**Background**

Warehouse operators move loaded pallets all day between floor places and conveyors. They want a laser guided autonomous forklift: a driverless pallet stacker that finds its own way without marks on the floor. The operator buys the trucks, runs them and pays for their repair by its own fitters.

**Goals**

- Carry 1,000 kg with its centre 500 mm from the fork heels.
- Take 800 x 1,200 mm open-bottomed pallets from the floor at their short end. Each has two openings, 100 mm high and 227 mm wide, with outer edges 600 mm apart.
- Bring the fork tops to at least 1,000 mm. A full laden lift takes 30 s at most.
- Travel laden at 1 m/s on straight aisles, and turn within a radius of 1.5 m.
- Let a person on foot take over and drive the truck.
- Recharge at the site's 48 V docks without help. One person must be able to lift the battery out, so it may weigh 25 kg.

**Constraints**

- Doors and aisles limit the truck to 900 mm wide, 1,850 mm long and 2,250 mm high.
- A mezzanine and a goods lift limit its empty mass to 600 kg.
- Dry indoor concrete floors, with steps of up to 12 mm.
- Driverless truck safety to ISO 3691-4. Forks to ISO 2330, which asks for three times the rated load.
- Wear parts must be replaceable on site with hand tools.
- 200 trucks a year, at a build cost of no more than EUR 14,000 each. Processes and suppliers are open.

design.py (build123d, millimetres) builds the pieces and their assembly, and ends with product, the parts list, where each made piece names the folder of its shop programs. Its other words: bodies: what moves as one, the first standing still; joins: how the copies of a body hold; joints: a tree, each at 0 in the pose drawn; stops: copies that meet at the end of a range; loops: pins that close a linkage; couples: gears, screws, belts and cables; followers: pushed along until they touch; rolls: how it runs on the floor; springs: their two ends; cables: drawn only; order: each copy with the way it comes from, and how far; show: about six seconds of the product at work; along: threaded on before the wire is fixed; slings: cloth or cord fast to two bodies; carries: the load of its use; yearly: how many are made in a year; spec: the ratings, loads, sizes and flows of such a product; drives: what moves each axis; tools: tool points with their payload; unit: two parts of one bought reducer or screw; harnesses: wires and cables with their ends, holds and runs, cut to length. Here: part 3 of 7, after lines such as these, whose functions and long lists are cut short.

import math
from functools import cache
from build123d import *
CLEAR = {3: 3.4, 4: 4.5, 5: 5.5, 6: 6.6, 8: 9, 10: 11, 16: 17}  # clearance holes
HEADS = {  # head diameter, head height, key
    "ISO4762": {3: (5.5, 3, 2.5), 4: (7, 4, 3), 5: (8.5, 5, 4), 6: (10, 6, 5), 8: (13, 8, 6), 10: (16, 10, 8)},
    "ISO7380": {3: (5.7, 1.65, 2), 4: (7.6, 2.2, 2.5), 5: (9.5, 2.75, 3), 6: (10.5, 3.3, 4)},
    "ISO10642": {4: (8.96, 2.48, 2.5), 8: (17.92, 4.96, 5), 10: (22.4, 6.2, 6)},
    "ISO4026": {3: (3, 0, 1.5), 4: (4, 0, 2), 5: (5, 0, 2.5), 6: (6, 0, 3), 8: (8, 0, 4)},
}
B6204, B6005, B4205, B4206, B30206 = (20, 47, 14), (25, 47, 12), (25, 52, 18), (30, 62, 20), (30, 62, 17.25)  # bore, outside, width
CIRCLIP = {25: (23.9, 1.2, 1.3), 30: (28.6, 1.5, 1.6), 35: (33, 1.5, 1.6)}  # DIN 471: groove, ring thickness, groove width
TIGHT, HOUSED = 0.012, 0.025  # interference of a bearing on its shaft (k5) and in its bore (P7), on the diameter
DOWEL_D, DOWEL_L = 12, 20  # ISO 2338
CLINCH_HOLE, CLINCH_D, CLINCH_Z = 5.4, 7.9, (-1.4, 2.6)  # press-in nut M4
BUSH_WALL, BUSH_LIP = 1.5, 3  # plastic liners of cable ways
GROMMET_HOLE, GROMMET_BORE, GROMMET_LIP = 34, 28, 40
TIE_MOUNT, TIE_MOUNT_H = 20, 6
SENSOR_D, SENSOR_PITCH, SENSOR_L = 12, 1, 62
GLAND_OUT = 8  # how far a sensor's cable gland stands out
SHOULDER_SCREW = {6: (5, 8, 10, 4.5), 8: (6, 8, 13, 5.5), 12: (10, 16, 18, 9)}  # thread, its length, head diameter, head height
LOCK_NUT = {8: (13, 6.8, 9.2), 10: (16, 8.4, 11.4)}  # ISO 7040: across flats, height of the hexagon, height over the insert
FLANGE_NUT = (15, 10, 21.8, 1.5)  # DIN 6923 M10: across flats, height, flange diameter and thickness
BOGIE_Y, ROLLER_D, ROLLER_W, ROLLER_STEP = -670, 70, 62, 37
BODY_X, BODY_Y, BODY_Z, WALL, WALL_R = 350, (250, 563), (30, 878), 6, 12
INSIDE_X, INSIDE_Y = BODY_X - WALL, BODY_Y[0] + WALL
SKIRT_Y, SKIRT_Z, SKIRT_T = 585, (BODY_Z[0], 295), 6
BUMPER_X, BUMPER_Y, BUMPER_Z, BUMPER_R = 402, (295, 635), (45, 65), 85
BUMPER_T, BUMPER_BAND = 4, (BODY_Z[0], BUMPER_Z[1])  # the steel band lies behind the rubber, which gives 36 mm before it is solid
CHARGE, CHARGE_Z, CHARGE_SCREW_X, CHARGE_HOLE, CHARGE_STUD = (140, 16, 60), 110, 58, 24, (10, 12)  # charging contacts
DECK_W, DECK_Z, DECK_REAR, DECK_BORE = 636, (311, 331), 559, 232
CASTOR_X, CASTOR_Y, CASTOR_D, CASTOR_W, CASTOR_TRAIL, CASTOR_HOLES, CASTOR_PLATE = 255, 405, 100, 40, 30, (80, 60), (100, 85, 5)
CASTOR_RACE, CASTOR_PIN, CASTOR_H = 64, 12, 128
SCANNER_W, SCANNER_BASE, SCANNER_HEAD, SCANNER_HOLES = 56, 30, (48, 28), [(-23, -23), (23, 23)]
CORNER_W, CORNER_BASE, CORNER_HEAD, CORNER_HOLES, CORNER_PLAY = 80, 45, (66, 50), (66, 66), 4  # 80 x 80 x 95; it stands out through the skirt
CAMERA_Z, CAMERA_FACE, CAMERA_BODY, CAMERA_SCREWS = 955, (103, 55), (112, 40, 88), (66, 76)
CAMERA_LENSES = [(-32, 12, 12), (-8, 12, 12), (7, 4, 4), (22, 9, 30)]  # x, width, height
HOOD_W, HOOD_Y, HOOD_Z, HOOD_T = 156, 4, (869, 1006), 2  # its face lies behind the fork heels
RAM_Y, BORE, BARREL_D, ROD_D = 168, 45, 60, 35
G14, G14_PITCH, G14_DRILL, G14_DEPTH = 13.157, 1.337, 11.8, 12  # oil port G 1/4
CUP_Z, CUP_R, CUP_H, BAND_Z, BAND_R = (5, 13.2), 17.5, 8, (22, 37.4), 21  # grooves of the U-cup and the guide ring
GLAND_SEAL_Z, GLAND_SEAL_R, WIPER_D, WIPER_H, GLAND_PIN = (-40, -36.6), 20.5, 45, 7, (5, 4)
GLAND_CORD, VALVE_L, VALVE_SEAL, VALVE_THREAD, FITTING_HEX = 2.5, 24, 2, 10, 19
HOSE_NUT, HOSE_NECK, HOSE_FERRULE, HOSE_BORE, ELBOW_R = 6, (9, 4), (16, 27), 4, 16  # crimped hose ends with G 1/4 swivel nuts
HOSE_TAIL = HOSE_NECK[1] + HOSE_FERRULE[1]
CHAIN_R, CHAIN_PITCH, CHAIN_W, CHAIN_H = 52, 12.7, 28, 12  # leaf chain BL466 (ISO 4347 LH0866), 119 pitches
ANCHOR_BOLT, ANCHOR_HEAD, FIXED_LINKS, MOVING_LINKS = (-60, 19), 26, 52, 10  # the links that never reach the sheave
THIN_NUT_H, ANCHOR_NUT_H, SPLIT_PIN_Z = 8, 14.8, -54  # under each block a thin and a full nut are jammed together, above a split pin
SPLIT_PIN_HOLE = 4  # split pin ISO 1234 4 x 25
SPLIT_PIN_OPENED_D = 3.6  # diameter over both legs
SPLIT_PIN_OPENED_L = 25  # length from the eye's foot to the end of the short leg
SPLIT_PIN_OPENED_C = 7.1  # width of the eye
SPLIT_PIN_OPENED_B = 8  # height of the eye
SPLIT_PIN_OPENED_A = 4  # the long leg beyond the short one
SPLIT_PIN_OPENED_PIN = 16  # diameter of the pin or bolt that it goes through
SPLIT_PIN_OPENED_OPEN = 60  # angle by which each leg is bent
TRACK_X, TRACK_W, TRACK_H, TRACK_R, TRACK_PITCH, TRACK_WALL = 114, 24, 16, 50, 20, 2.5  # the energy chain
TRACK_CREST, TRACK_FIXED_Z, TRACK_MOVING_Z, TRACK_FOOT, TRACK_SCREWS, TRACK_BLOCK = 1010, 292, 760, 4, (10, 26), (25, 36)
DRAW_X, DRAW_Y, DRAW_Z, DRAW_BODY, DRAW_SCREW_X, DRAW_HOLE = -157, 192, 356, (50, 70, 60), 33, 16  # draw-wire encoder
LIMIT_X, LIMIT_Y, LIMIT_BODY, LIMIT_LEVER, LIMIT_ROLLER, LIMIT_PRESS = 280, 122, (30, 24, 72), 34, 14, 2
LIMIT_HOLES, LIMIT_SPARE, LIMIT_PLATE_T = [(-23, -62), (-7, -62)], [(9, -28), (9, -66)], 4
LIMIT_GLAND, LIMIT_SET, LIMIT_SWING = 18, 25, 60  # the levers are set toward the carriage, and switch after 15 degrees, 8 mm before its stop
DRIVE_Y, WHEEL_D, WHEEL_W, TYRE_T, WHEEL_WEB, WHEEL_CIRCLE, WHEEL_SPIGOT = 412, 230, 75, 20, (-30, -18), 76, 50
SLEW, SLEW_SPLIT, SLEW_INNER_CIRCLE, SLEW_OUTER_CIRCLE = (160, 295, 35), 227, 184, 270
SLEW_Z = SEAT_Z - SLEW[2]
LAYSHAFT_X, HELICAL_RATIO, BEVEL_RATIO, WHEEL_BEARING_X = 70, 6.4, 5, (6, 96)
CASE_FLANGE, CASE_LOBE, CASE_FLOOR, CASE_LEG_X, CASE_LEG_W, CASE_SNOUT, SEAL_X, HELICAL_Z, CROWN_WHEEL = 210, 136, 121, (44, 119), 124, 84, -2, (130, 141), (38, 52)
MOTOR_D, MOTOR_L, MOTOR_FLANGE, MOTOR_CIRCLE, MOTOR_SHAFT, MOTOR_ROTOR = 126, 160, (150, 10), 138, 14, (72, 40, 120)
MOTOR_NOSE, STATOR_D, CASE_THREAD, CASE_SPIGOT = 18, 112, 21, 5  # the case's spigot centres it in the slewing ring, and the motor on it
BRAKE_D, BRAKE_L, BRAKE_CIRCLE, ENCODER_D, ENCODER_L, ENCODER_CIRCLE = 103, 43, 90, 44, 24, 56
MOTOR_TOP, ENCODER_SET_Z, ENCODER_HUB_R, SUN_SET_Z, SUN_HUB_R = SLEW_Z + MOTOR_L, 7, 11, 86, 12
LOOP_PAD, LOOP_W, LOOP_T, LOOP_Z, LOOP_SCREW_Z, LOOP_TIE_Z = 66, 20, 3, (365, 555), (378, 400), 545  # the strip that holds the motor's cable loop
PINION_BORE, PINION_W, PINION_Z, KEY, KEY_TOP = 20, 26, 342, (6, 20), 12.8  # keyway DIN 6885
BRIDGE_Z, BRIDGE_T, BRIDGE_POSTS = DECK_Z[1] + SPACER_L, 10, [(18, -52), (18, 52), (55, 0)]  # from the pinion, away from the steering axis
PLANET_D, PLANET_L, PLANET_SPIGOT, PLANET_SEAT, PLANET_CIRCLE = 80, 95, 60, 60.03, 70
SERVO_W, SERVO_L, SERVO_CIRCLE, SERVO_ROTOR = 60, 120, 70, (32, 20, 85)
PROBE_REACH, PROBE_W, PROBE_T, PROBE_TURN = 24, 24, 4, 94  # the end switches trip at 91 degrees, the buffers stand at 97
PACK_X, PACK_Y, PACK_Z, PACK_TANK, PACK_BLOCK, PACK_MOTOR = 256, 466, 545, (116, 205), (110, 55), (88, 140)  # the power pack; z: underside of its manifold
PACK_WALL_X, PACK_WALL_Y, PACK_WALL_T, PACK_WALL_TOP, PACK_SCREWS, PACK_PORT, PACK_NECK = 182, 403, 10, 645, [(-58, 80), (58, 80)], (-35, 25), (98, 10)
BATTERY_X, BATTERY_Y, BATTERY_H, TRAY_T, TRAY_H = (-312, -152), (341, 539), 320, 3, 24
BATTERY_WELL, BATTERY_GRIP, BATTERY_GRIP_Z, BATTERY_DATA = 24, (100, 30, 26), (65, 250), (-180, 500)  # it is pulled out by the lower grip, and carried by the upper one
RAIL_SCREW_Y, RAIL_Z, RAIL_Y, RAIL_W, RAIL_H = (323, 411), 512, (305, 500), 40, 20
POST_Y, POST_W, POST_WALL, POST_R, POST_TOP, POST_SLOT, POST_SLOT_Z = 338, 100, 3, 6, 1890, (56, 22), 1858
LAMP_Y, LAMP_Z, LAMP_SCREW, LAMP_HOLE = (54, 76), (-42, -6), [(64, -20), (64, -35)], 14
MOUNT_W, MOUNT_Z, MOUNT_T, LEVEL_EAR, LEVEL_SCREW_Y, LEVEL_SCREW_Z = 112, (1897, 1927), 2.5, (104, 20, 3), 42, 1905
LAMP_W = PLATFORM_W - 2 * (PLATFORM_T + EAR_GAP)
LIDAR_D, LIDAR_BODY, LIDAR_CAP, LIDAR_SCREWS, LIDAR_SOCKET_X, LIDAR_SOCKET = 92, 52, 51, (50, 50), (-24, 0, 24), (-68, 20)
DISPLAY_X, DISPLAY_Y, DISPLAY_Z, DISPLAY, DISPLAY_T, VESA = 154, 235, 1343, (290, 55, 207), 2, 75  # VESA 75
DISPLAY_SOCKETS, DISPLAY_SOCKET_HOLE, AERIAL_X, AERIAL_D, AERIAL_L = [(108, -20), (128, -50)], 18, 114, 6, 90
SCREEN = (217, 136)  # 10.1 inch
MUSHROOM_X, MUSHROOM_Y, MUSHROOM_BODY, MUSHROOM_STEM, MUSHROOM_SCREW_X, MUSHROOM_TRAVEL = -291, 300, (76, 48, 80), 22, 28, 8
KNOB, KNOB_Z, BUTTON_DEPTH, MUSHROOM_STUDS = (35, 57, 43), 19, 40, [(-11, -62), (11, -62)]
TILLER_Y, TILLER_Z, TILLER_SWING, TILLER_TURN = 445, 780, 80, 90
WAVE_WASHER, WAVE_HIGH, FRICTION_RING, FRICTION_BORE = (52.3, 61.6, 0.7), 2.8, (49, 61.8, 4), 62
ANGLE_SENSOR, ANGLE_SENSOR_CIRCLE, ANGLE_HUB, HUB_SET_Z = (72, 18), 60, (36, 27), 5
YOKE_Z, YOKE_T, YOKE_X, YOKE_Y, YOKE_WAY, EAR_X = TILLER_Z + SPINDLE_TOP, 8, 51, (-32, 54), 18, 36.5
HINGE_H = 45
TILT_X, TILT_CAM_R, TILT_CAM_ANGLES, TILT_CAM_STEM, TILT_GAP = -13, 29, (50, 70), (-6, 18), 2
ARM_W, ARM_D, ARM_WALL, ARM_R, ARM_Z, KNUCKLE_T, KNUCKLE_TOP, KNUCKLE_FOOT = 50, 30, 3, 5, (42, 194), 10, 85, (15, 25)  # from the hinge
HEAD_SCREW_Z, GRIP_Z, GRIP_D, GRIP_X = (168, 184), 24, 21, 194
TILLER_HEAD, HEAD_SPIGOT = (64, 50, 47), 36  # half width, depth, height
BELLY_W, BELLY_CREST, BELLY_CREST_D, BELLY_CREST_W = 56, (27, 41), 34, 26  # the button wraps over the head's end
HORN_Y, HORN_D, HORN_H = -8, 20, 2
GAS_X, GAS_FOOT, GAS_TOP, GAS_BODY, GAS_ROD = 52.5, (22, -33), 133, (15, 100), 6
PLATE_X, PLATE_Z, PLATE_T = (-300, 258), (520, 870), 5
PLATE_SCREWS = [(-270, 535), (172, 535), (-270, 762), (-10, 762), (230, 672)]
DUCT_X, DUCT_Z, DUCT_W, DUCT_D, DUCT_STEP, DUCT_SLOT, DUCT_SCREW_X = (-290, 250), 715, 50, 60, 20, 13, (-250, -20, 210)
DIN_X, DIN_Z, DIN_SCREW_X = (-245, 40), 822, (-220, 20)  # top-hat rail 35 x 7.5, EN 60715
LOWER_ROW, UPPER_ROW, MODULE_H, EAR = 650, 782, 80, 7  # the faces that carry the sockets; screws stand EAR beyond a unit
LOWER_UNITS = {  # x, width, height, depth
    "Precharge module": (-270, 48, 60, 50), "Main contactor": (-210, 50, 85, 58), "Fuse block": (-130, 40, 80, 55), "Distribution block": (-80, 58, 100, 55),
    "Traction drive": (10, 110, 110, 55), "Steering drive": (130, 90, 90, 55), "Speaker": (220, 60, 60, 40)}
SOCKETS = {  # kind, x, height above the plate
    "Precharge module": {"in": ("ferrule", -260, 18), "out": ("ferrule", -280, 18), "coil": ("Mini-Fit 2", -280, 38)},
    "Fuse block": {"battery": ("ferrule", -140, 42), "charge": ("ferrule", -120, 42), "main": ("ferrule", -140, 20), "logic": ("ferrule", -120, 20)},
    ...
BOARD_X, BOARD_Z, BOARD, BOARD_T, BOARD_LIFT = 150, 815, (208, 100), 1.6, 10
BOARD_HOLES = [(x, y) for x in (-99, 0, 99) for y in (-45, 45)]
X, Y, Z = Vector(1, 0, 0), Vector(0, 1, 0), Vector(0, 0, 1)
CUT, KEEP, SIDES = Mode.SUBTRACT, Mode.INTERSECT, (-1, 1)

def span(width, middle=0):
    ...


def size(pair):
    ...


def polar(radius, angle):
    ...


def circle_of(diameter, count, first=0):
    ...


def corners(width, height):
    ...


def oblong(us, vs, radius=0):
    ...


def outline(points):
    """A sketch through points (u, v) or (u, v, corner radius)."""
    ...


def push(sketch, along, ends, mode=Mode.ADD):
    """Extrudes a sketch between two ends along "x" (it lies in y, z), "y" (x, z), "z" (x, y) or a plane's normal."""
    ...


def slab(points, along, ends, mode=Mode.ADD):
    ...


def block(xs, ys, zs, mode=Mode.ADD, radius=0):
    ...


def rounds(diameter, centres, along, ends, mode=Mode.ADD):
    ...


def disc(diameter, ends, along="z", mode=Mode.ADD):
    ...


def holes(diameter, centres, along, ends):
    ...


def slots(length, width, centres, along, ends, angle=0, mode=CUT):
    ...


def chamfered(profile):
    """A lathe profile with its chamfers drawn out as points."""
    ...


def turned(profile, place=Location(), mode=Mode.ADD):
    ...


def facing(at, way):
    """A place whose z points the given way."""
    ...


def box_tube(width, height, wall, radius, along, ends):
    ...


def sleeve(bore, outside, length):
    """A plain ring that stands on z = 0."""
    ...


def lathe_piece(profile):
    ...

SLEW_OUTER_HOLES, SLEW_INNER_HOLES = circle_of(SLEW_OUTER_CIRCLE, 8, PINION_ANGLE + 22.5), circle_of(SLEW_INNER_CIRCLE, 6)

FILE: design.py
def make_tilt_cam():
    early, late = (polar(2 * TILT_CAM_R, 90 - angle) for angle in TILT_CAM_ANGLES)
    with BuildPart() as part:
        disc(2 * TILT_CAM_R, span(YOKE_T), "x")
        slab([(0, 0), late, early], "x", span(YOKE_T), KEEP)
        slab([(TILT_CAM_STEM[0], -HINGE_H), (TILT_CAM_STEM[1], -HINGE_H), (TILT_CAM_STEM[1], 14), (TILT_CAM_STEM[0], 14, 8)], "x", span(YOKE_T))
    return part.part


def make_tilt_tab():
    with BuildPart() as part:
        block((-ARM_W / 2 - TILT_X, PROBE_W / 2 - 2), span(ARM_D), (-PROBE_T, 0), radius=ARM_R)
        disc(SENSOR_D, (-PROBE_T, 0), mode=CUT)
    return part.part


def make_tiller_knuckle():
    """Its toe stands on the yoke when the arm is upright, its heel when the arm is right down."""
    half, toe = ARM_D / 2, [(-y, -HINGE_H) for y in KNUCKLE_FOOT[::-1]]
    heel = [tuple(Vector(y, -HINGE_H).rotate(Axis.Z, TILLER_SWING))[:2] for y in KNUCKLE_FOOT]
    with BuildPart() as part:
        slab([*toe, (12, -18, 30), *heel, (half, ARM_Z[0]), (half, KNUCKLE_TOP, 6), (-half, KNUCKLE_TOP, 6), (-half, ARM_Z[0]), (toe[0][0], 0, 20)], "x", span(KNUCKLE_T))
        disc(10, span(KNUCKLE_T), "x", CUT)
    return part.part


def make_tiller_arm():
    with BuildPart() as part:
        box_tube(ARM_W, ARM_D, ARM_WALL, ARM_R, "z", (0, size(ARM_Z)))
        holes(CLEAR[5], [(0, z - ARM_Z[0]) for z in HEAD_SCREW_Z], "y", (0, ARM_D))
    return part.part


# ---- Electrical plate and board
UNIT_SCREWS = [(x, z) for x, _, height, _ in LOWER_UNITS.values() for z in (LOWER_ROW + EAR, LOWER_ROW - height - EAR)]

RAIL_SCREWS = [(x, DUCT_Z) for x in DUCT_SCREW_X] + [(x, DIN_Z) for x in DIN_SCREW_X]
BOARD_POSTS = [(BOARD_X + u, BOARD_Z + v) for u, v in BOARD_HOLES]


def make_electrical_plate():
    """The origin lies on its face, behind the middle of the wiring duct."""
    through = (-PLATE_T, 0)
    with BuildPart() as part:
        slab(oblong(PLATE_X, [z - DUCT_Z for z in PLATE_Z], 6), "y", through)
        for diameter, places in ((CLEAR[6] + 1, PLATE_SCREWS), (4, UNIT_SCREWS + RAIL_SCREWS), (3, BOARD_POSTS)):
            holes(diameter, [(x, z - DUCT_Z) for x, z in places], "y", through)
    return part.part


def make_interface_board():
    with BuildPart() as part:
        block(span(BOARD[0]), span(BOARD[1]), (0, BOARD_T))
        holes(3.2, BOARD_HOLES, "z", (0, BOARD_T))
    return part.part


# ---- Standard parts
def hexagon(across, ends, mode=Mode.ADD):
    slab(circle_of(across / math.cos(math.pi / 6), 6), "z", ends, mode)


@cache
def make_screw(name):
    standard, sizes = name.split(" M")
    d, length = map(int, sizes.split("x"))
    head, height, key = HEADS[standard][d]
    tip = [(0, -length), (d / 2, -length, d / 10)]
    with BuildPart() as part:
        if standard == "ISO4762":
            turned(tip + [(d / 2, 0), (head / 2, 0), (head / 2, height, d / 12), (0, height)])
        elif standard == "ISO7380":
            revolve(Plane.XZ * outline(chamfered(tip + [(d / 2, 0)]) + [(head / 2, 0), (head / 2, 0.15 * height), (0.33 * head, height, 0.25 * head), (0, height)]), axis=Axis.Z)
        elif standard == "ISO10642":
            turned(tip + [(d / 2, -height), (head / 2, 0), (0, 0)])
        else:
            turned(tip + [(d / 2, 0), (0, 0)])
        top = height if standard in ("ISO4762", "ISO7380") else 0
        hexagon(key, (top - 0.4 * d, top), CUT)
    return part.part


def make_shoulder_screw(d, length):
    thread, reach, head, height = SHOULDER_SCREW[d]
    with BuildPart() as part:
        disc(thread, (-reach, 0))
        disc(d - 0.03, (0, length))
        disc(head, (length, length + height))
        hexagon(d / 2, (length + 0.4 * height, length + height), CUT)
    return part.part


def make_nut(thread, across, height):
    with BuildPart() as part:
        hexagon(across, (0, height))
        disc(thread, (0, height), mode=CUT)
    return part.part


def make_lock_nut(thread):
    across, body, height = LOCK_NUT[thread]
    with BuildPart() as part:
        hexagon(across, (0, body))
        turned([(0, body), (0.47 * across, body), (0.4 * across, height), (0, height)])
        disc(thread, (0, height), mode=CUT)
    return part.part


def make_bridge_nut():
    across, height, flange, edge = FLANGE_NUT
    with BuildPart() as part:
        hexagon(across, (0, height))
        turned([(0, 0), (flange / 2, 0), (flange / 2, edge), (across / 2 - 1, 2 * edge), (0, 2 * edge)])
        disc(10, (0, height), mode=CUT)
    return part.part


def make_wave_washer():
    inside, outside, thickness = WAVE_WASHER
    wave = (WAVE_HIGH - thickness) / 2
    rims = [Edge.make_spline([(*polar(d / 2, a), wave + polar(wave, 3 * a)[0]) for a in range(0, 360, 10)], periodic=True) for d in (inside, outside)]
    with BuildPart() as part:
        extrude(Face.make_surface_from_curves(*rims), amount=thickness, dir=Z)
    return part.part


def make_swivel_stop_pin():
    return lathe_piece([(0, 0), (DOWEL_D / 2, 0, 1.2), (DOWEL_D / 2, DOWEL_L, 1.2), (0, DOWEL_L)])


def make_split_pin_opened_pin():
    gap = 0.01 * SPLIT_PIN_OPENED_D  # half the play between the legs
    r = (SPLIT_PIN_OPENED_C - SPLIT_PIN_OPENED_D) / 2 + gap  # inside of the eye
    h = SPLIT_PIN_OPENED_B - SPLIT_PIN_OPENED_C / 2  # its centre
    r_foot = (h * h + gap * gap - r * r) / (2 * (r - gap))
    x, z = (r_foot + gap) * r / (r_foot + r), r_foot * h / (r_foot + r)
    with BuildPart() as pin:
        for side, length in ((1, SPLIT_PIN_OPENED_L + SPLIT_PIN_OPENED_A), (-1, SPLIT_PIN_OPENED_L)):
            with BuildSketch() as section:  # half-round wire, the flat inside
                Circle(SPLIT_PIN_OPENED_D / 2)
                with Locations((side * (gap - SPLIT_PIN_OPENED_D), 0)):
                    Rectangle(2 * SPLIT_PIN_OPENED_D, 2 * SPLIT_PIN_OPENED_D, mode=Mode.SUBTRACT)
            bend, turn = SPLIT_PIN_OPENED_D, math.radians(SPLIT_PIN_OPENED_OPEN)
            x_bent, z_bent = side * (gap + bend - bend * math.cos(turn)), -SPLIT_PIN_OPENED_PIN - bend * math.sin(turn)
            tail = length - SPLIT_PIN_OPENED_PIN - bend * turn
            with BuildLine(Plane.XZ) as leg:
                Line((side * gap, 0), (side * gap, -SPLIT_PIN_OPENED_PIN))
                TangentArc((side * gap, -SPLIT_PIN_OPENED_PIN), (x_bent, z_bent), tangent=(0, -1))
                Line((x_bent, z_bent), (x_bent + side * tail * math.sin(turn), z_bent - tail * math.cos(turn)))
            sweep(section.sketch, path=leg.line)
        with BuildLine(Plane.XZ) as eye_line:
            foot = TangentArc((-gap, 0), (-x, z), tangent=(0, 1))
            eye = TangentArc((-x, z), (x, z), tangent=foot % 1)
            TangentArc((x, z), (gap, 0), tangent=eye % 1)
        sweep(section.sketch, path=eye_line.line)
    return pin.part


def make_circlip(shaft):
    groove, thickness, _ = CIRCLIP[shaft]
    lugs = [(s * 4, -groove / 2 - 2.2) for s in SIDES]
    with BuildPart() as part:
        rounds(groove + 5.6, [(0, 0.7)], "z", (0, thickness))
        rounds(5, lugs, "z", (0, thickness))
        disc(groove, (0, thickness), mode=CUT)
        holes(2, lugs, "z", (0, thickness))
        block(span(4), (-shaft, 0), (0, thickness), CUT)
    return part.part


def race(bearing):
    return bearing[0] + 0.32 * (bearing[1] - bearing[0])


def make_inner_ring(bearing):
    return sleeve(bearing[0], race(bearing), bearing[2])  # balls, cage and seals are left out


def make_outer_ring(bearing):
    inner, outer, width = race(bearing) / 2 + 0.3, bearing[1] / 2, bearing[2]
    return lathe_piece([(inner, 0), (outer, 0, 0.8), (outer, width, 0.8), (inner, width)])


def make_piston_seal():
    return lathe_piece([(CUP_R, 0), (CUP_R + 1.6, 0), ((CUP_R + BORE / 2) / 2, 3.5), (BORE / 2 - 1.6, 0), (BORE / 2 + 0.7, 0), (BORE / 2, CUP_H), (CUP_R, CUP_H)])


def make_piston_guide_ring():
    with BuildPart() as part:
        disc(BORE - 0.06, (0, size(BAND_Z) - 0.4))
        disc(2 * BAND_R, (0, size(BAND_Z)), mode=CUT)
        block((0, BORE), span(2), (0, size(BAND_Z)), CUT)
    return part.part


def make_gland_o_ring():
    with BuildPart() as part:
        Torus(GLAND_SEAL_R + GLAND_CORD / 2, GLAND_CORD / 2)
    return part.part


def make_rod_wiper():
    return lathe_piece([(ROD_D / 2 + 1.5, 0), (WIPER_D / 2, 0), (WIPER_D / 2, WIPER_H), (ROD_D / 2 + 2.5, WIPER_H), (ROD_D / 2 - 0.2, WIPER_H + 3), (ROD_D / 2 - 0.2, WIPER_H + 1)])


def make_nipple():
    """The outside of the burst valve and of the power pack's port adapter."""
    with BuildPart() as part:
        disc(G14, (-VALVE_THREAD, VALVE_L))
        hexagon(FITTING_HEX, (0, VALVE_L - VALVE_THREAD - 2))
        disc(6, (-VALVE_THREAD, VALVE_L), mode=CUT)
    return part.part


def hose_fitting(tail):
    """The swivel nut round the origin, and the neck and ferrule from a plane on."""
    hexagon(FITTING_HEX, (-VALVE_THREAD, HOSE_NUT))
    disc(G14, (-VALVE_THREAD, 0), mode=CUT)
    disc(HOSE_BORE, (0, HOSE_NUT), mode=CUT)
    disc(HOSE_NECK[0], (0, HOSE_TAIL), tail)
    disc(HOSE_FERRULE[0], (HOSE_NECK[1], HOSE_TAIL), tail)
    disc(HOSE_BORE, (0, HOSE_TAIL), tail, CUT)


def make_hose_end():
    with BuildPart() as part:
        hose_fitting(Plane.XY.offset(HOSE_NUT))
    return part.part


def make_hose_elbow():
    with BuildPart() as part:
        with BuildSketch(Plane.XY.offset(HOSE_NUT)):
            Circle(HOSE_NECK[0] / 2)
            Circle(HOSE_BORE / 2, mode=CUT)
        revolve(axis=Axis((ELBOW_R, 0, HOSE_NUT), Y), revolution_arc=90)
        hose_fitting(Plane((ELBOW_R, 0, HOSE_NUT + ELBOW_R), z_dir=X))
    return part.part


def make_grommet():
    lip, hole, bore = GROMMET_LIP / 2, GROMMET_HOLE / 2, GROMMET_BORE / 2
    return lathe_piece([(bore, -2.5), (lip, -2.5, 1), (lip, 0), (hole, 0), (hole, WALL), (lip, WALL), (lip, WALL + 2.5, 1), (bore, WALL + 2.5)])


def make_clinch_nut():
    shank = CLINCH_HOLE / 2 + 0.04  # knurled; the sheet flows into its undercut
    return lathe_piece([(2, CLINCH_Z[0]), (shank, CLINCH_Z[0]), (shank, 0), (CLINCH_D / 2, 0), (CLINCH_D / 2, CLINCH_Z[1]), (2, CLINCH_Z[1])])


def make_bush(hole, length):
    r = hole / 2
    return lathe_piece([(r - BUSH_WALL, -length), (r + 0.04, -length, 0.6), (r + 0.04, 0), (r + BUSH_LIP, 0), (r + BUSH_LIP, 2, 0.6), (r - BUSH_WALL, 2, 1)])


def make_slot_grommet():
    with BuildPart() as part:
        for grow, ends, mode in ((0, (0, POST_WALL), Mode.ADD), (4, (-1, 0), Mode.ADD), (4, (POST_WALL, POST_WALL + 1), Mode.ADD), (-2 * BUSH_WALL, (-1, POST_WALL + 1), CUT)):
            slots(POST_SLOT[0] + grow, POST_SLOT[1] + grow, [(0, 0)], "y", ends, mode=mode)
    return part.part


def make_tie_mount():
    with BuildPart() as part:
        block(span(TIE_MOUNT), span(TIE_MOUNT), (0, 2), radius=2)
        block(span(10), span(8), (2, TIE_MOUNT_H))
        block(span(5.5), span(8), (2, TIE_MOUNT_H - 2), CUT)
    return part.part


def make_pinion_key():
    with BuildPart() as part:
        slots(KEY[1], KEY[0], [(0, 0)], "x", span(KEY[0]), 90, Mode.ADD)
    return part.part


# ---- Wheels
def make_load_roller():
    seat, rib = (B6204[1] - HOUSED) / 2, ROLLER_W / 2 - B6204[2]
    half = [(ROLLER_D / 2, ROLLER_W / 2, 2.5), (seat, ROLLER_W / 2), (seat, rib), (seat - 3, rib)]
    return lathe_piece([(p[0], -p[1], *p[2:]) for p in half[::-1]] + half)


CASTOR_AXLE = (CASTOR_TRAIL, CASTOR_D / 2 - CASTOR_H)


def make_castor_plate():
    length, width, thickness = CASTOR_PLATE
    with BuildPart() as part:
        block(span(length), span(width), (-thickness, 0), radius=8)
        disc(CASTOR_RACE, (-14, 0))
        disc(CASTOR_PIN, (-19.2, 0))
        disc(2 * CASTOR_PIN, (-22, -19.2))
        holes(CLEAR[8], corners(*CASTOR_HOLES), "z", (-thickness, 0))
    return part.part


def make_castor_fork():
    y, z = CASTOR_AXLE
    with BuildPart() as part:
        disc(CASTOR_RACE, (-19.1, -14.1))
        for s in SIDES:
            slab([(-22, -14.1), (22, -14.1), (y + 20, z - 14, 12), (y - 8, z - 14, 12)], "x", span(4, s * (CASTOR_W / 2 + 5)))
        rounds(CASTOR_PIN, [CASTOR_AXLE], "x", span(CASTOR_W + 24))
        disc(CASTOR_PIN + 0.1, (-20, 0), mode=CUT)
    return part.part


def make_castor_wheel():
    half = [(CASTOR_D / 2, CASTOR_W / 2, 3), (38, CASTOR_W / 2), (36, 8), (18, 8), (16, CASTOR_W / 2 + 2.9), (CASTOR_PIN / 2 + 0.05, CASTOR_W / 2 + 2.9)]
    return lathe_piece([(p[0], -p[1], *p[2:]) for p in half[::-1]] + half)


# ---- Drive unit; the origin lies in the middle of the wheel
ALONG_X = Rot(0, 90, 0)
CASE_TOP = SLEW_Z - WHEEL_D / 2
WHEEL_HOLES, MOTOR_HOLES, BRAKE_HOLES, ENCODER_HOLES = circle_of(WHEEL_CIRCLE, 5, 90), circle_of(MOTOR_CIRCLE, 4, 45), circle_of(BRAKE_CIRCLE, 3, 30), circle_of(ENCODER_CIRCLE, 2)


def make_drive_wheel_centre():
    rim, half = WHEEL_D / 2 - TYRE_T, WHEEL_W / 2
    with BuildPart() as part:
        turned([(WHEEL_SPIGOT / 2, WHEEL_WEB[0]), (rim - 14, WHEEL_WEB[0]), (rim - 10, -half), (rim, -half), (rim, half), (rim - 9, half), (rim - 13, WHEEL_WEB[1]), (WHEEL_SPIGOT / 2, WHEEL_WEB[1])], ALONG_X)
        holes(CLEAR[10], WHEEL_HOLES, "x", WHEEL_WEB)
    return part.part


def make_drive_tyre():
    rim, half = WHEEL_D / 2 - TYRE_T, WHEEL_W / 2
    with BuildPart() as part:
        turned([(rim, -half), (WHEEL_D / 2, -half, 4), (WHEEL_D / 2, half, 4), (rim, half)], ALONG_X)
    return part.part


def make_drive_gearbox_case():
    lay, seat, spigot = [(LAYSHAFT_X, 0)], MOTOR_FLANGE[0] / 2 + 0.05, SLEW[0] / 2 - 0.05
    with BuildPart() as part:
        disc(CASE_FLANGE, (CASE_FLOOR, CASE_TOP))
        turned([(seat, CASE_TOP), (spigot, CASE_TOP), (spigot, CASE_TOP + CASE_SPIGOT, 1), (seat, CASE_TOP + CASE_SPIGOT, 0.5)])
        rounds(CASE_LOBE, lay, "z", (CASE_FLOOR, CASE_TOP - 3))
        block(CASE_LEG_X, span(CASE_LEG_W - 24), (0, CASE_FLOOR), radius=14)
        disc(CASE_LEG_W, CASE_LEG_X, "x")
        disc(CASE_SNOUT, (SEAL_X - 1, CASE_LEG_X[0]), "x")
        holes(CASE_LOBE - 10, lay, "z", (HELICAL_Z[0] - 2, HELICAL_Z[1] + 2))
        disc(26, (HELICAL_Z[0] - 2, CASE_TOP), mode=CUT)
        holes(B6204[0] + 0.1, lay, "z", (0, HELICAL_Z[0]))
        disc(CASE_LEG_W - 12, (CASE_LEG_X[0] + 8, WHEEL_BEARING_X[1] - 3), "x", CUT)
        disc(B30206[1] - 10, (0, WHEEL_BEARING_X[1] + B30206[2] + 1), "x", CUT)
        disc(B30206[1], (SEAL_X - 1, WHEEL_BEARING_X[0] + B30206[2]), "x", CUT)
        disc(B30206[1], (WHEEL_BEARING_X[1], WHEEL_BEARING_X[1] + B30206[2]), "x", CUT)
        holes(10, SLEW_INNER_HOLES, "z", (CASE_TOP - CASE_THREAD, CASE_TOP))
        holes(6, MOTOR_HOLES, "z", (CASE_TOP - 14, CASE_TOP))
    return part.part


def make_wheel_shaft():
    """With the hub flange and the crown wheel, which is drawn as its pitch cone."""
    r, (inner, outer), end = B30206[0] / 2 - 0.03, CROWN_WHEEL, WHEEL_BEARING_X[1] + B30206[2]
    near, far, back = LAYSHAFT_X + inner / BEVEL_RATIO + 0.3, LAYSHAFT_X + outer / BEVEL_RATIO + 0.3, WHEEL_BEARING_X[1] - 5
    with BuildPart() as part:
        turned([(0, WHEEL_WEB[0] + 2), (WHEEL_SPIGOT / 2 - 0.05, WHEEL_WEB[0] + 2, 1), (WHEEL_SPIGOT / 2 - 0.05, WHEEL_WEB[1]), (WHEEL_SPIGOT, WHEEL_WEB[1]), (WHEEL_SPIGOT, SEAL_X - 2), (r, SEAL_X - 2),
                (r, far + 3), (inner - 2, far + 3), (inner, near), (outer, far), (outer, back), (r + 4, back), (r + 4, WHEEL_BEARING_X[1] - 0.05), (r, WHEEL_BEARING_X[1] - 0.05), (r, end), (0, end)], ALONG_X)
        holes(10, WHEEL_HOLES, "x", (WHEEL_WEB[1], SEAL_X - 2))
    return part.part


def make_layshaft():
    """Bevel pinion and helical wheel, drawn to their pitch faces."""
    r, (inner, outer), wheel = B6204[0] / 2, CROWN_WHEEL, LAYSHAFT_X * HELICAL_RATIO / (HELICAL_RATIO + 1) - 0.2
    return lathe_piece([(0, inner), (inner / BEVEL_RATIO, inner), (outer / BEVEL_RATIO, outer), (r, outer + 1), (r, HELICAL_Z[0]), (wheel, HELICAL_Z[0]), (wheel, HELICAL_Z[1]), (0, HELICAL_Z[1])])


def make_input_pinion():
    r, hub = LAYSHAFT_X / (HELICAL_RATIO + 1) - 0.2, HELICAL_Z[1] + 3
    return lathe_piece([(0, HELICAL_Z[0]), (r, HELICAL_Z[0]), (r, hub), (12, hub), (12, CASE_TOP - 2), (MOTOR_SHAFT / 2, CASE_TOP - 2), (MOTOR_SHAFT / 2, CASE_TOP - MOTOR_NOSE), (0, CASE_TOP - MOTOR_NOSE)])


def make_traction_motor_housing():
    with BuildPart() as part:
        disc(MOTOR_D, (0, MOTOR_L))
        holes(7, [p for p in circle_of(MOTOR_D + 1, 24) if p[1] < MOTOR_D / 2 - 4], "z", (MOTOR_FLANGE[1] + 12, MOTOR_L - 16))  # cooling flutes
        disc(MOTOR_FLANGE[0], (0, MOTOR_FLANGE[1]))
        block(span(LOOP_W), (0, LOOP_PAD), (LOOP_Z[0] - SLEW_Z, MOTOR_L))
        disc(STATOR_D, (16, MOTOR_L - 14), mode=CUT)
        disc(MOTOR_SHAFT + 0.1, (0, MOTOR_L), mode=CUT)
        holes(CLEAR[6], MOTOR_HOLES, "z", (0, MOTOR_FLANGE[1]))
        holes(5, BRAKE_HOLES, "z", (MOTOR_L - 10, MOTOR_L))
        holes(5, [(0, z - SLEW_Z) for z in LOOP_SCREW_Z], "y", (LOOP_PAD - 8, LOOP_PAD))
    return part.part


def stator(outside, rotor, overhang):
    bore, low, high = rotor[0] / 2 + 0.5, rotor[1], rotor[2]
    return lathe_piece([(bore, low), (bore + 2, low), (bore + 2, low - overhang, 1.5), (outside / 2 - 2, low - overhang, 1.5), (outside / 2 - 2, low), (outside / 2, low),
                        (outside / 2, high), (outside / 2 - 2, high), (outside / 2 - 2, high + overhang, 1.5), (bore + 2, high + overhang, 1.5), (bore + 2, high), (bore, high)])


def rotor(core, collars, top):
    with BuildPart() as part:
        disc(MOTOR_SHAFT, (-MOTOR_NOSE, top))
        disc(MOTOR_SHAFT + 4, collars)
        disc(core[0], core[1:])
    return part.part


def make_traction_stator():
    return stator(STATOR_D, MOTOR_ROTOR, 16)


def make_traction_rotor():
    return rotor(MOTOR_ROTOR, (16.1, MOTOR_L - 14.1), MOTOR_L + BRAKE_L + 15)


def make_brake_body():
    with BuildPart() as part:
        turned([(39, 0), (BRAKE_D / 2, 0), (BRAKE_D / 2, 14), (BRAKE_D / 2 - 2, 14), (BRAKE_D / 2 - 2, 16), (BRAKE_D / 2, 16), (BRAKE_D / 2, BRAKE_L, 1), (15, BRAKE_L), (15, 8.4), (39, 8.4)])
        holes(CLEAR[5], BRAKE_HOLES, "z", (0, BRAKE_L))
        holes(3, ENCODER_HOLES, "z", (BRAKE_L - 8, BRAKE_L))
    return part.part


def make_brake_disc():
    return lathe_piece([(MOTOR_SHAFT / 2, 0.2), (38, 0.2), (38, 8.2), (13, 8.2), (13, 20), (MOTOR_SHAFT / 2, 20)])


def make_traction_encoder():
    with BuildPart() as part:
        disc(ENCODER_D, (0, ENCODER_L))
        slots(ENCODER_CIRCLE + 10, 12, [(0, 0)], "z", (0, 3), mode=Mode.ADD)
        disc(ENCODER_D - 8, (0, ENCODER_L - 6), mode=CUT)
        holes(CLEAR[3], ENCODER_HOLES, "z", (0, 3))
        holes(CLEAR[5], [(0, ENCODER_SET_Z)], "y", (0, ENCODER_D))
    return part.part


def make_traction_encoder_disc():
    with BuildPart() as part:
        turned([(MOTOR_SHAFT / 2, 2), (ENCODER_HUB_R, 2), (ENCODER_HUB_R, 12), (ENCODER_D / 2 - 5, 12), (ENCODER_D / 2 - 5, 14), (MOTOR_SHAFT / 2, 14)])
        holes(3, [(0, ENCODER_SET_Z)], "y", (0, ENCODER_HUB_R))
    return part.part


def make_slewing_outer_ring():
    with BuildPart() as part:
        disc(SLEW[1], (0, SLEW[2]))
        disc(SLEW_SPLIT + 0.2, (0, SLEW[2]), mode=CUT)
        disc(SLEW_SPLIT + 8.2, span(10.2, SLEW[2] / 2), mode=CUT)
        holes(10, SLEW_OUTER_HOLES, "z", (0, SLEW[2]))
    return part.part


def make_slewing_inner_ring():
    with BuildPart() as part:
        disc(SLEW_SPLIT, (0, SLEW[2]))
        disc(SLEW_SPLIT + 8, span(10, SLEW[2] / 2))  # the row of balls
        disc(SLEW[0], (0, SLEW[2]), mode=CUT)
        holes(CLEAR[10], SLEW_INNER_HOLES, "z", (0, SLEW[2]))
    return part.part


PLANET_Z = BRIDGE_Z + BRIDGE_T
PLANET_HOLES, SERVO_HOLES = circle_of(PLANET_CIRCLE, 4, 45), circle_of(SERVO_CIRCLE, 4, 45)
SHAFT_END, KEY_Z, KEY_X = PINION_Z + 1 - PLANET_Z, PINION_Z + PINION_W / 2 - PLANET_Z, PINION_BORE / 2 - 0.5


def make_steering_gearbox_case():
    with BuildPart() as part:
        disc(PLANET_D, (0, PLANET_L - 20))
        disc(PLANET_SPIGOT, (-3, 0))
        block(span(SERVO_W + 2), span(SERVO_W + 2), (PLANET_L - 20, PLANET_L), radius=5)
        disc(PLANET_D - 22, (22, PLANET_L - 25), mode=CUT)
        disc(25.1, (-3, PLANET_L), mode=CUT)
        holes(5, PLANET_HOLES, "z", (0, 12))
        holes(CLEAR[8], [(0, SUN_SET_Z)], "x", (0, SERVO_W))
        holes(4, SERVO_HOLES, "z", (PLANET_L - 10, PLANET_L))
    return part.part


def make_steering_gearbox_output():
    with BuildPart() as part:
        disc(PINION_BORE - 0.02, (SHAFT_END, 0))
        disc(25, (PINION_Z + PINION_W - PLANET_Z, 23))
        disc(PLANET_D - 24, (22.1, 44))  # the planet carrier
        slots(KEY[1], KEY[0], [(0, KEY_Z)], "x", span(KEY[0], KEY_X), 90)
        disc(6, (SHAFT_END, SHAFT_END + 16), mode=CUT)
    return part.part


def make_steering_gearbox_sun():
    with BuildPart() as part:
        turned([(0, 44.5), (6, 44.5), (6, PLANET_L - 24), (SUN_HUB_R, PLANET_L - 24), (SUN_HUB_R, PLANET_L - 2), (MOTOR_SHAFT / 2, PLANET_L - 2), (MOTOR_SHAFT / 2, PLANET_L - MOTOR_NOSE), (0, PLANET_L - MOTOR_NOSE)])
        holes(5, [(0, SUN_SET_Z)], "x", (0, SUN_HUB_R + 1))
    return part.part


def make_steering_motor_housing():
    with BuildPart() as part:
        block(span(SERVO_W), span(SERVO_W), (0, SERVO_L - 18), radius=5)
        holes(18, corners(SERVO_W - 5, SERVO_W - 5), "z", (8, SERVO_L))
        disc(SERVO_W - 6, (SERVO_L - 18, SERVO_L))  # the encoder's cap
        disc(SERVO_W - 8, (10, SERVO_L - 25), mode=CUT)
        disc(MOTOR_SHAFT + 0.1, (0, SERVO_L - 8), mode=CUT)
        holes(CLEAR[4], SERVO_HOLES, "z", (0, 8))
    return part.part


def make_steering_stator():
    return stator(SERVO_W - 8, SERVO_ROTOR, 7)


def make_steering_rotor():
    return rotor(SERVO_ROTOR, (10.1, SERVO_L - 25.1), SERVO_L - 10)


# ---- Lift parts
def make_power_pack():
    (width, height), back = PACK_BLOCK, PACK_WALL_Y - PACK_Y
    with BuildPart() as part:
        block(span(width), (back, width / 2), (0, height), radius=3)
        slab(oblong(span(width + 30), (height - 10, height + 40), 5), "y", (back, back + 8))
        turned([(0, height), (PACK_MOTOR[0] / 2, height), (PACK_MOTOR[0] / 2, height + PACK_MOTOR[1], 6), (0, height + PACK_MOTOR[1])])
        block(span(48), (back + 9, 0), (height + 75, height + 130), radius=5)  # the motor's contactor
        rounds(36, [(22, height / 2)], "y", (0, width / 2 + 34))  # the lowering valve's coil
        rounds(20, [(-25, height / 2)], "y", (0, width / 2 + 24))  # the relief valve
        disc(PACK_NECK[0], (-PACK_NECK[1], 0))
        holes(CLEAR[10], PACK_SCREWS, "y", (back, back + 8))
        holes(G14, [PACK_PORT], "y", (back, back + G14_DEPTH))
    return part.part


def make_oil_tank():
    r, height = PACK_TANK[0] / 2, PACK_TANK[1]
    with BuildPart() as part:
        turned([(0, -height), (r, -height, 8), (r, 0, 6), (PACK_NECK[0] / 2, 0), (PACK_NECK[0] / 2, -PACK_NECK[1]), (r - 3, -PACK_NECK[1] - 6), (r - 3, 3 - height, 7), (0, 3 - height)])
        rounds(28, [(0, -32)], "y", (r - 2.5, r + 18))  # the filler
    return part.part


CHAIN_START = ANCHOR_BOLT[1] + ANCHOR_HEAD - CHAIN_H / 2


def make_lift_chain(links):
    pins = [(0, CHAIN_START + k * CHAIN_PITCH) for k in range(links + 1)]
    middles = [(0, z + CHAIN_PITCH / 2) for _, z in pins[:-1]]
    with BuildPart() as part:
        disc(16, ANCHOR_BOLT)
        holes(SPLIT_PIN_HOLE, [(0, SPLIT_PIN_Z)], "x", span(16))
        block(span(CHAIN_W + 2), span(18), (ANCHOR_BOLT[1], ANCHOR_BOLT[1] + ANCHOR_HEAD), radius=3)
        block(span(CHAIN_W - 7), span(CHAIN_H - 3), (CHAIN_START, pins[-1][1]))
        slots(CHAIN_PITCH + CHAIN_H - 0.4, CHAIN_H - 0.4, middles[1::2], "x", span(CHAIN_W - 2), 90, Mode.ADD)
        rounds(5, pins, "x", span(CHAIN_W))
    return part.part


def make_energy_chain():
    """The origin lies in the middle of its bend."""
    legs = {-TRACK_R: TRACK_CREST - TRACK_MOVING_Z, TRACK_R: TRACK_CREST - TRACK_FIXED_Z}

    def band(height):
        with BuildSketch() as sketch:
            Circle(TRACK_R + height / 2)
            Circle(TRACK_R - height / 2, mode=CUT)
            Rectangle(4 * TRACK_R, 2 * TRACK_R, align=(Align.CENTER, Align.MAX), mode=CUT)
            for u, length in legs.items():
                with Locations((u, 0)):
                    Rectangle(height, length, align=(Align.CENTER, Align.MAX))
        return sketch.sketch

    with BuildSketch() as gaps:
        with Locations(*[(u, -z) for u, length in legs.items() for z in range(TRACK_PITCH // 2, length - TRACK_PITCH, TRACK_PITCH)]):
            Rectangle(TRACK_H + 4, TRACK_PITCH / 5)
        with PolarLocations(TRACK_R, 8, 11.25, 180):
            Rectangle(TRACK_H + 4, TRACK_PITCH / 5)
    with BuildPart() as part:
        push(band(TRACK_H), "x", span(TRACK_W))
        push(band(TRACK_H - 4), "x", span(TRACK_W - 2 * TRACK_WALL), CUT)
        push(gaps.sketch, "x", span(TRACK_W - 2 * TRACK_WALL), CUT)
    return part.part


def make_energy_chain_end():
    with BuildPart() as part:
        block(span(TRACK_W + 4), (0, TRACK_FOOT + TRACK_H), (0, TRACK_PITCH - 2))
        block(span(TRACK_W), (TRACK_FOOT, TRACK_FOOT + TRACK_H), (0, TRACK_PITCH), CUT)
        block(span(TRACK_W), (0, TRACK_FOOT), (-TRACK_BLOCK[1], 0))
        block(span(TRACK_W), (0, TRACK_FOOT / 2), span(5, -TRACK_BLOCK[1] / 2), CUT)  # a cable tie passes under the foot
        with Locations(*[facing((0, TRACK_FOOT, -z), Y) for z in TRACK_SCREWS]):
            CounterSinkHole(CLEAR[4] / 2, HEADS["ISO10642"][4][0] / 2, counter_sink_angle=90)
    return part.part


# ---- Sensors, switches and controls
def make_barrel_sensor():
    return lathe_piece([(0, 0), (SENSOR_D / 2, 0, 0.5), (SENSOR_D / 2, SENSOR_L - 4), (4, SENSOR_L - 4), (4, SENSOR_L), (0, SENSOR_L)])


def scanner_base(width, height, screw, places):
    with BuildPart() as part:
        block(span(width), span(width), (0, height), radius=screw)
        rounds(10, [(0, height / 2)], "x", (0, width / 2 + GLAND_OUT))
        holes(CLEAR[screw], places, "z", (0, height))
    return part.part


def make_obstacle_scanner():
    return scanner_base(SCANNER_W, SCANNER_BASE, 4, SCANNER_HOLES)


def make_safety_scanner():
    return scanner_base(CORNER_W, CORNER_BASE, 5, corners(*CORNER_HOLES))


def make_scanner_window(diameter, height):
    return lathe_piece([(0, 0), (diameter / 2 - 2, 0), (diameter / 2, height - 6), (diameter / 2, height, 2), (0, height)])


def make_height_encoder():
    width, depth, height = DRAW_BODY
    with BuildPart() as part:
        slab([(0, -height / 2), (0, height / 2), (-depth, height / 2, 4), (-depth, -height / 2, 20)], "x", span(width))
        slots(2 * DRAW_SCREW_X + 14, 24, [(0, 0)], "y", (-4, 0), mode=Mode.ADD)
        rounds(12, [(0, DRAW_Y - BODY_Y[0])], "z", (0, height / 2 + GLAND_OUT))
        rounds(12, [(0, 0)], "y", (0, WALL + GLAND_OUT))
        holes(CLEAR[5], [(s * DRAW_SCREW_X, 0) for s in SIDES], "y", (-4, 0))
    return part.part


def make_limit_switch():
    width, depth, length = LIMIT_BODY
    with BuildPart() as part:
        block((-width, 0), span(depth), (-length, 10), radius=2)
        rounds(14, [(-width / 2, 0)], "z", (-length - LIMIT_GLAND, -length))
        disc(7.1, (-14, 0), "x", CUT)
        disc(10.2, (-14, -10), "x", CUT)
        holes(CLEAR[4], LIMIT_HOLES, "y", span(depth))
    return part.part


def make_limit_lever():
    with BuildPart() as part:
        disc(7, (-13, 3), "x")
        disc(10, (-13.9, -10.1), "x")
        slots(LIMIT_LEVER + 8, 8, [(-LIMIT_LEVER / 2, 0)], "x", (3, 7), mode=Mode.ADD)
        disc(15, (1, 9), "x")
        rounds(LIMIT_ROLLER, [(-LIMIT_LEVER, 0)], "x", (7, 17))
    return part.part


def make_pallet_camera():
    width, depth, height = CAMERA_BODY
    with BuildPart() as part:
        slab(oblong(span(width), span(height), 6), "y", (0, depth))
        slab(oblong(span(CAMERA_FACE[0]), span(CAMERA_FACE[1]), 3), "y", (-HOOD_T - 1, 0))
        camera_glass(CUT)
        holes(4, corners(*CAMERA_SCREWS), "y", (0, 8))
    return part.part


def camera_glass(mode):
    block(span(CAMERA_FACE[0] - 20), (0, 2), span(CAMERA_FACE[1] - 20), mode)
    for x, width, height in CAMERA_LENSES:
        if height > width:
            slots(height, width, [(x, 0)], "y", (-HOOD_T - 1, 0), 90, mode)
        else:
            rounds(width, [(x, 0)], "y", (-HOOD_T - 1, 0), mode)


def make_camera_window():
    with BuildPart() as part:
        camera_glass(Mode.ADD)
    return part.part


def make_navigation_lidar():
    with BuildPart() as part:
        disc(LIDAR_D, (0, LIDAR_BODY))
        block(span(LIDAR_D - 14), (-MOUNT_W / 2, 0), (0, LIDAR_BODY - 18), radius=4)
        rounds(12, [(x, LIDAR_SOCKET[1]) for x in LIDAR_SOCKET_X], "y", (LIDAR_SOCKET[0], 0))
        rounds(17, [(x, LIDAR_SOCKET[1]) for x in LIDAR_SOCKET_X], "y", (-MOUNT_W / 2 - 3, 0))
        holes(4, corners(*LIDAR_SCREWS), "z", (0, 8))
    return part.part


def make_lidar_window():
    return lathe_piece([(0, 0), (LIDAR_D / 2, 0), (LIDAR_D / 2, LIDAR_CAP, 1.5), (0, LIDAR_CAP)])


def make_warning_lamp():
    half = LAMP_W / 2
    with BuildPart() as part:
        slab(oblong(LAMP_Y, LAMP_Z, 2), "x", span(LAMP_W))
        for s in SIDES:
            holes(4, LAMP_SCREW, "x", (s * (half - 8), s * half))
    return part.part


def make_lamp_lens():
    with BuildPart() as part:
        slots(POST_W, size(LAMP_Z) - 8, [(0, sum(LAMP_Z) / 2)], "y", (LAMP_Y[1], LAMP_Y[1] + 8), mode=Mode.ADD)
    return part.part


def make_touch_panel():
    width, depth, height = DISPLAY
    with BuildPart() as part:
        block(span(width - 6), span(height - 6), (DISPLAY_T, depth), radius=4)
        chamfer(part.faces().sort_by(Axis.Z)[0].edges(), 2)
        block(span(SCREEN[0] + 3), span(SCREEN[1] + 3), (depth - 1, depth), CUT)
        rounds(12, [(u, -v) for u, v in DISPLAY_SOCKETS], "z", (-GLAND_OUT, DISPLAY_T))
        holes(4, corners(VESA, VESA), "z", (0, DISPLAY_T + 10))
        holes(AERIAL_D, [(s * AERIAL_X, depth / 2) for s in SIDES], "y", (-height / 2, 12 - height / 2))
    return part.part


def make_panel_screen():
    with BuildPart() as part:
        block(span(SCREEN[0]), span(SCREEN[1]), (DISPLAY[1] - 1, DISPLAY[1]))
    return part.part


def make_aerial():
    r = AERIAL_D / 2
    return lathe_piece([(0, -10), (r, -10), (r, 0), (r + 2, 0), (r + 2, 4), (r, 6), (r - 0.5, AERIAL_L, 1), (0, AERIAL_L)])

def make_stop_switch():
    width, depth, height = MUSHROOM_BODY
    with BuildPart() as part:
        block(span(width), span(depth), (-height, 0), radius=4)
        disc(MUSHROOM_STEM, (0, KNOB_Z))
        disc(10.1, (-30, KNOB_Z), mode=CUT)
        disc(16.4, (-22 - MUSHROOM_TRAVEL, -18), mode=CUT)
        holes(5, [(s * MUSHROOM_SCREW_X, 0) for s in SIDES], "z", (-10, 0))
        rounds(6, MUSHROOM_STUDS, "y", (depth / 2, depth / 2 + 12))
    return part.part


def make_stop_plunger():
    return lathe_piece([(0, -22), (8, -22), (8, -18), (5, -18), (5, KNOB_Z + 24), (0, KNOB_Z + 24)])


def make_emergency_stop_button():
    neck, cap, height = KNOB
    skirt = MUSHROOM_STEM / 2 + 0.5
    with BuildPart() as part:
        revolve(Plane.XZ * outline([(skirt, 0), (neck / 2 - 2, 0, 2), (neck / 2, height - 13, 5), (cap / 2, height - 12, 3), (cap / 2, height - 3, 4), (8, height, 30), (0, height),
                                    (0, 24), (5, 24), (5, MUSHROOM_TRAVEL + 1), (skirt, MUSHROOM_TRAVEL + 1)]), axis=Axis.Z)
    return part.part


def make_panel_switch(key):
    with BuildPart() as part:
        turned([(0, -BUTTON_DEPTH), (10, -BUTTON_DEPTH), (10, -14), (11, -14), (11, 0), (14.5, 0), (14.5, 9, 1.5), (11, 9), (11, 11, 1), (0, 11)])
        if key:
            slots(26, 20, [(0, 22)], "y", span(2.5), 90, Mode.ADD)
    return part.part


def make_bumper_edge():
    inner, gap = BODY_X + BUMPER_T, SKIRT_Y + BUMPER_T - BUMPER_Y[0]
    side = [(inner, gap, 2 * BUMPER_T), (inner, 0), (BUMPER_X, 0), (BUMPER_X, size(BUMPER_Y), BUMPER_R)]
    with BuildPart() as part:
        slab(side + [(-p[0], *p[1:]) for p in side[::-1]], "z", (0, size(BUMPER_Z)))
        fillet([e for e in part.edges().filter_by(Plane.XY) if abs(e.center().X) > BUMPER_X - 1 or e.center().Y > gap + 1], 7)
    return part.part


def make_charging_block():
    width, depth, height = CHARGE
    with BuildPart() as part:
        slab(oblong(span(width), span(height), 5), "y", (0, depth))
        holes(CLEAR[5], [(s * CHARGE_SCREW_X, 0) for s in SIDES], "y", (0, depth))
        holes(CHARGE_STUD[0], [(0, s * height / 4) for s in SIDES], "y", (depth - CHARGE_STUD[1], depth))
    return part.part


def make_charging_contact():
    with BuildPart() as part:
        slab(oblong(span(CHARGE[0] - 44), span(CHARGE[2] / 3), 3), "y", (0, 3))
        disc(CHARGE_STUD[0], (-CHARGE_STUD[1], 0), "y")
    return part.part


def make_battery():
    width, length, rail = size(BATTERY_X), size(BATTERY_Y), RAIL_Z - DECK_Z[1] - TRAY_T
    with BuildPart() as part:
        slab(oblong(span(width), (0, BATTERY_H), 5), "y", (0, length))
        slab([(0, 0), (4, 0), (0, 4)], "x", span(width), CUT)
        block((-width / 2, RAIL_W + 1 - INSIDE_X - sum(BATTERY_X) / 2), (0, length), span(RAIL_H + 1, rail), CUT)
        block(span(60), (30, 110), (BATTERY_H - BATTERY_WELL, BATTERY_H), CUT, 6)  # the plug's well
        for z in BATTERY_GRIP_Z:  # the fingers hook up behind a lip
            slots(*BATTERY_GRIP[:2], [(0, z)], "y", (length - BATTERY_GRIP[2], length))
            block(span(BATTERY_GRIP[0] - 20), (length - BATTERY_GRIP[2], length - 4), (z, z + BATTERY_GRIP[1] + 5), CUT)
    return part.part


def make_tiller_head():
    half, depth, height = TILLER_HEAD
    spigot, dome = ARM_D - 2 * ARM_WALL, GRIP_X - GRIP_D / 2
    with BuildPart() as part:
        slab([(-ARM_W / 2 - 4, 0), (ARM_W / 2 + 4, 0), (half, 5, 5), (half, height, 6), (-half, height, 6), (-half, 5, 5)], "y", span(depth))
        fillet(part.edges().filter_by(Plane.XZ), 3)
        for s in SIDES:  # thumb wheel and grip
            turned([(0, half - 1), (18, half - 1), (18, half + 12, 3), (14, half + 12), (GRIP_D / 2, half + 26), (GRIP_D / 2, dome), (0, dome)], facing((0, 0, GRIP_Z), X * s))
            with Locations(facing((s * dome, 0, GRIP_Z), X * s)):
                Sphere(GRIP_D / 2, 0, 90, align=None)
        rounds(HORN_D, [(0, HORN_Y)], "z", (height, height + HORN_H))
        holes(BELLY_CREST_D, [BELLY_CREST], "x", span(BELLY_CREST_W))
        block(span(ARM_W - 2 * ARM_WALL - 0.4), (0.4 - spigot / 2, spigot / 2), (-HEAD_SPIGOT, 0), radius=3)
        holes(5, [(0, z - ARM_Z[1]) for z in HEAD_SCREW_Z], "y", (spigot / 2 - 11, spigot / 2))
    return part.part


def make_belly_button():
    half = BELLY_CREST_W / 2
    with BuildPart() as part:
        slab([(TILLER_HEAD[1] / 2, 8), (TILLER_HEAD[1] / 2 + 20, 8, 10), (TILLER_HEAD[1] / 2 + 20, 40, 10), (TILLER_HEAD[1] / 2, 40)], "x", span(BELLY_W))
        turned([(0, -half), (BELLY_CREST_D / 2, -half, 3), (BELLY_CREST_D / 2, half, 3), (0, half)], facing((0, *BELLY_CREST), X))
    return part.part


def make_tiller_encoder():
    diameter, height = ANGLE_SENSOR
    with BuildPart() as part:
        disc(diameter, (-height, 0))
        disc(ANGLE_HUB[0] + 0.2, (-height, 0), mode=CUT)
        holes(CLEAR[4], circle_of(ANGLE_SENSOR_CIRCLE, 2), "z", (-height, 0))
    return part.part


def make_tiller_encoder_hub():
    with BuildPart() as part:
        disc(ANGLE_HUB[0], (0, ANGLE_HUB[1]))
        disc(B6005[0], (0, ANGLE_HUB[1]), mode=CUT)
        holes(4, [(0, HUB_SET_Z)], "y", (0, ANGLE_HUB[0]))
    return part.part


def gas_eye():
    disc(16, span(7), "x")
    disc(GAS_ROD, (5, 14))
    disc(8.1, span(7), "x", CUT)


def make_gas_spring_tube():
    with BuildPart() as part:
        gas_eye()
        disc(GAS_BODY[0], (12, GAS_BODY[1]))
        disc(GAS_ROD + 0.1, (20, GAS_BODY[1]), mode=CUT)
    return part.part


def make_gas_spring_rod():
    with BuildPart() as part:
        gas_eye()
        disc(GAS_ROD, (12, GAS_BODY[1] - 8))
    return part.part


# ---- Electrical units; the origin lies on the plate, in the middle of the face that carries the sockets
def socket_mouths(name, middle, ends):
    for kind, x, height in SOCKETS[name].values():
        block(span(12, x - middle), span(10, height), ends, CUT, 4.9 if kind == "ferrule" else 1)
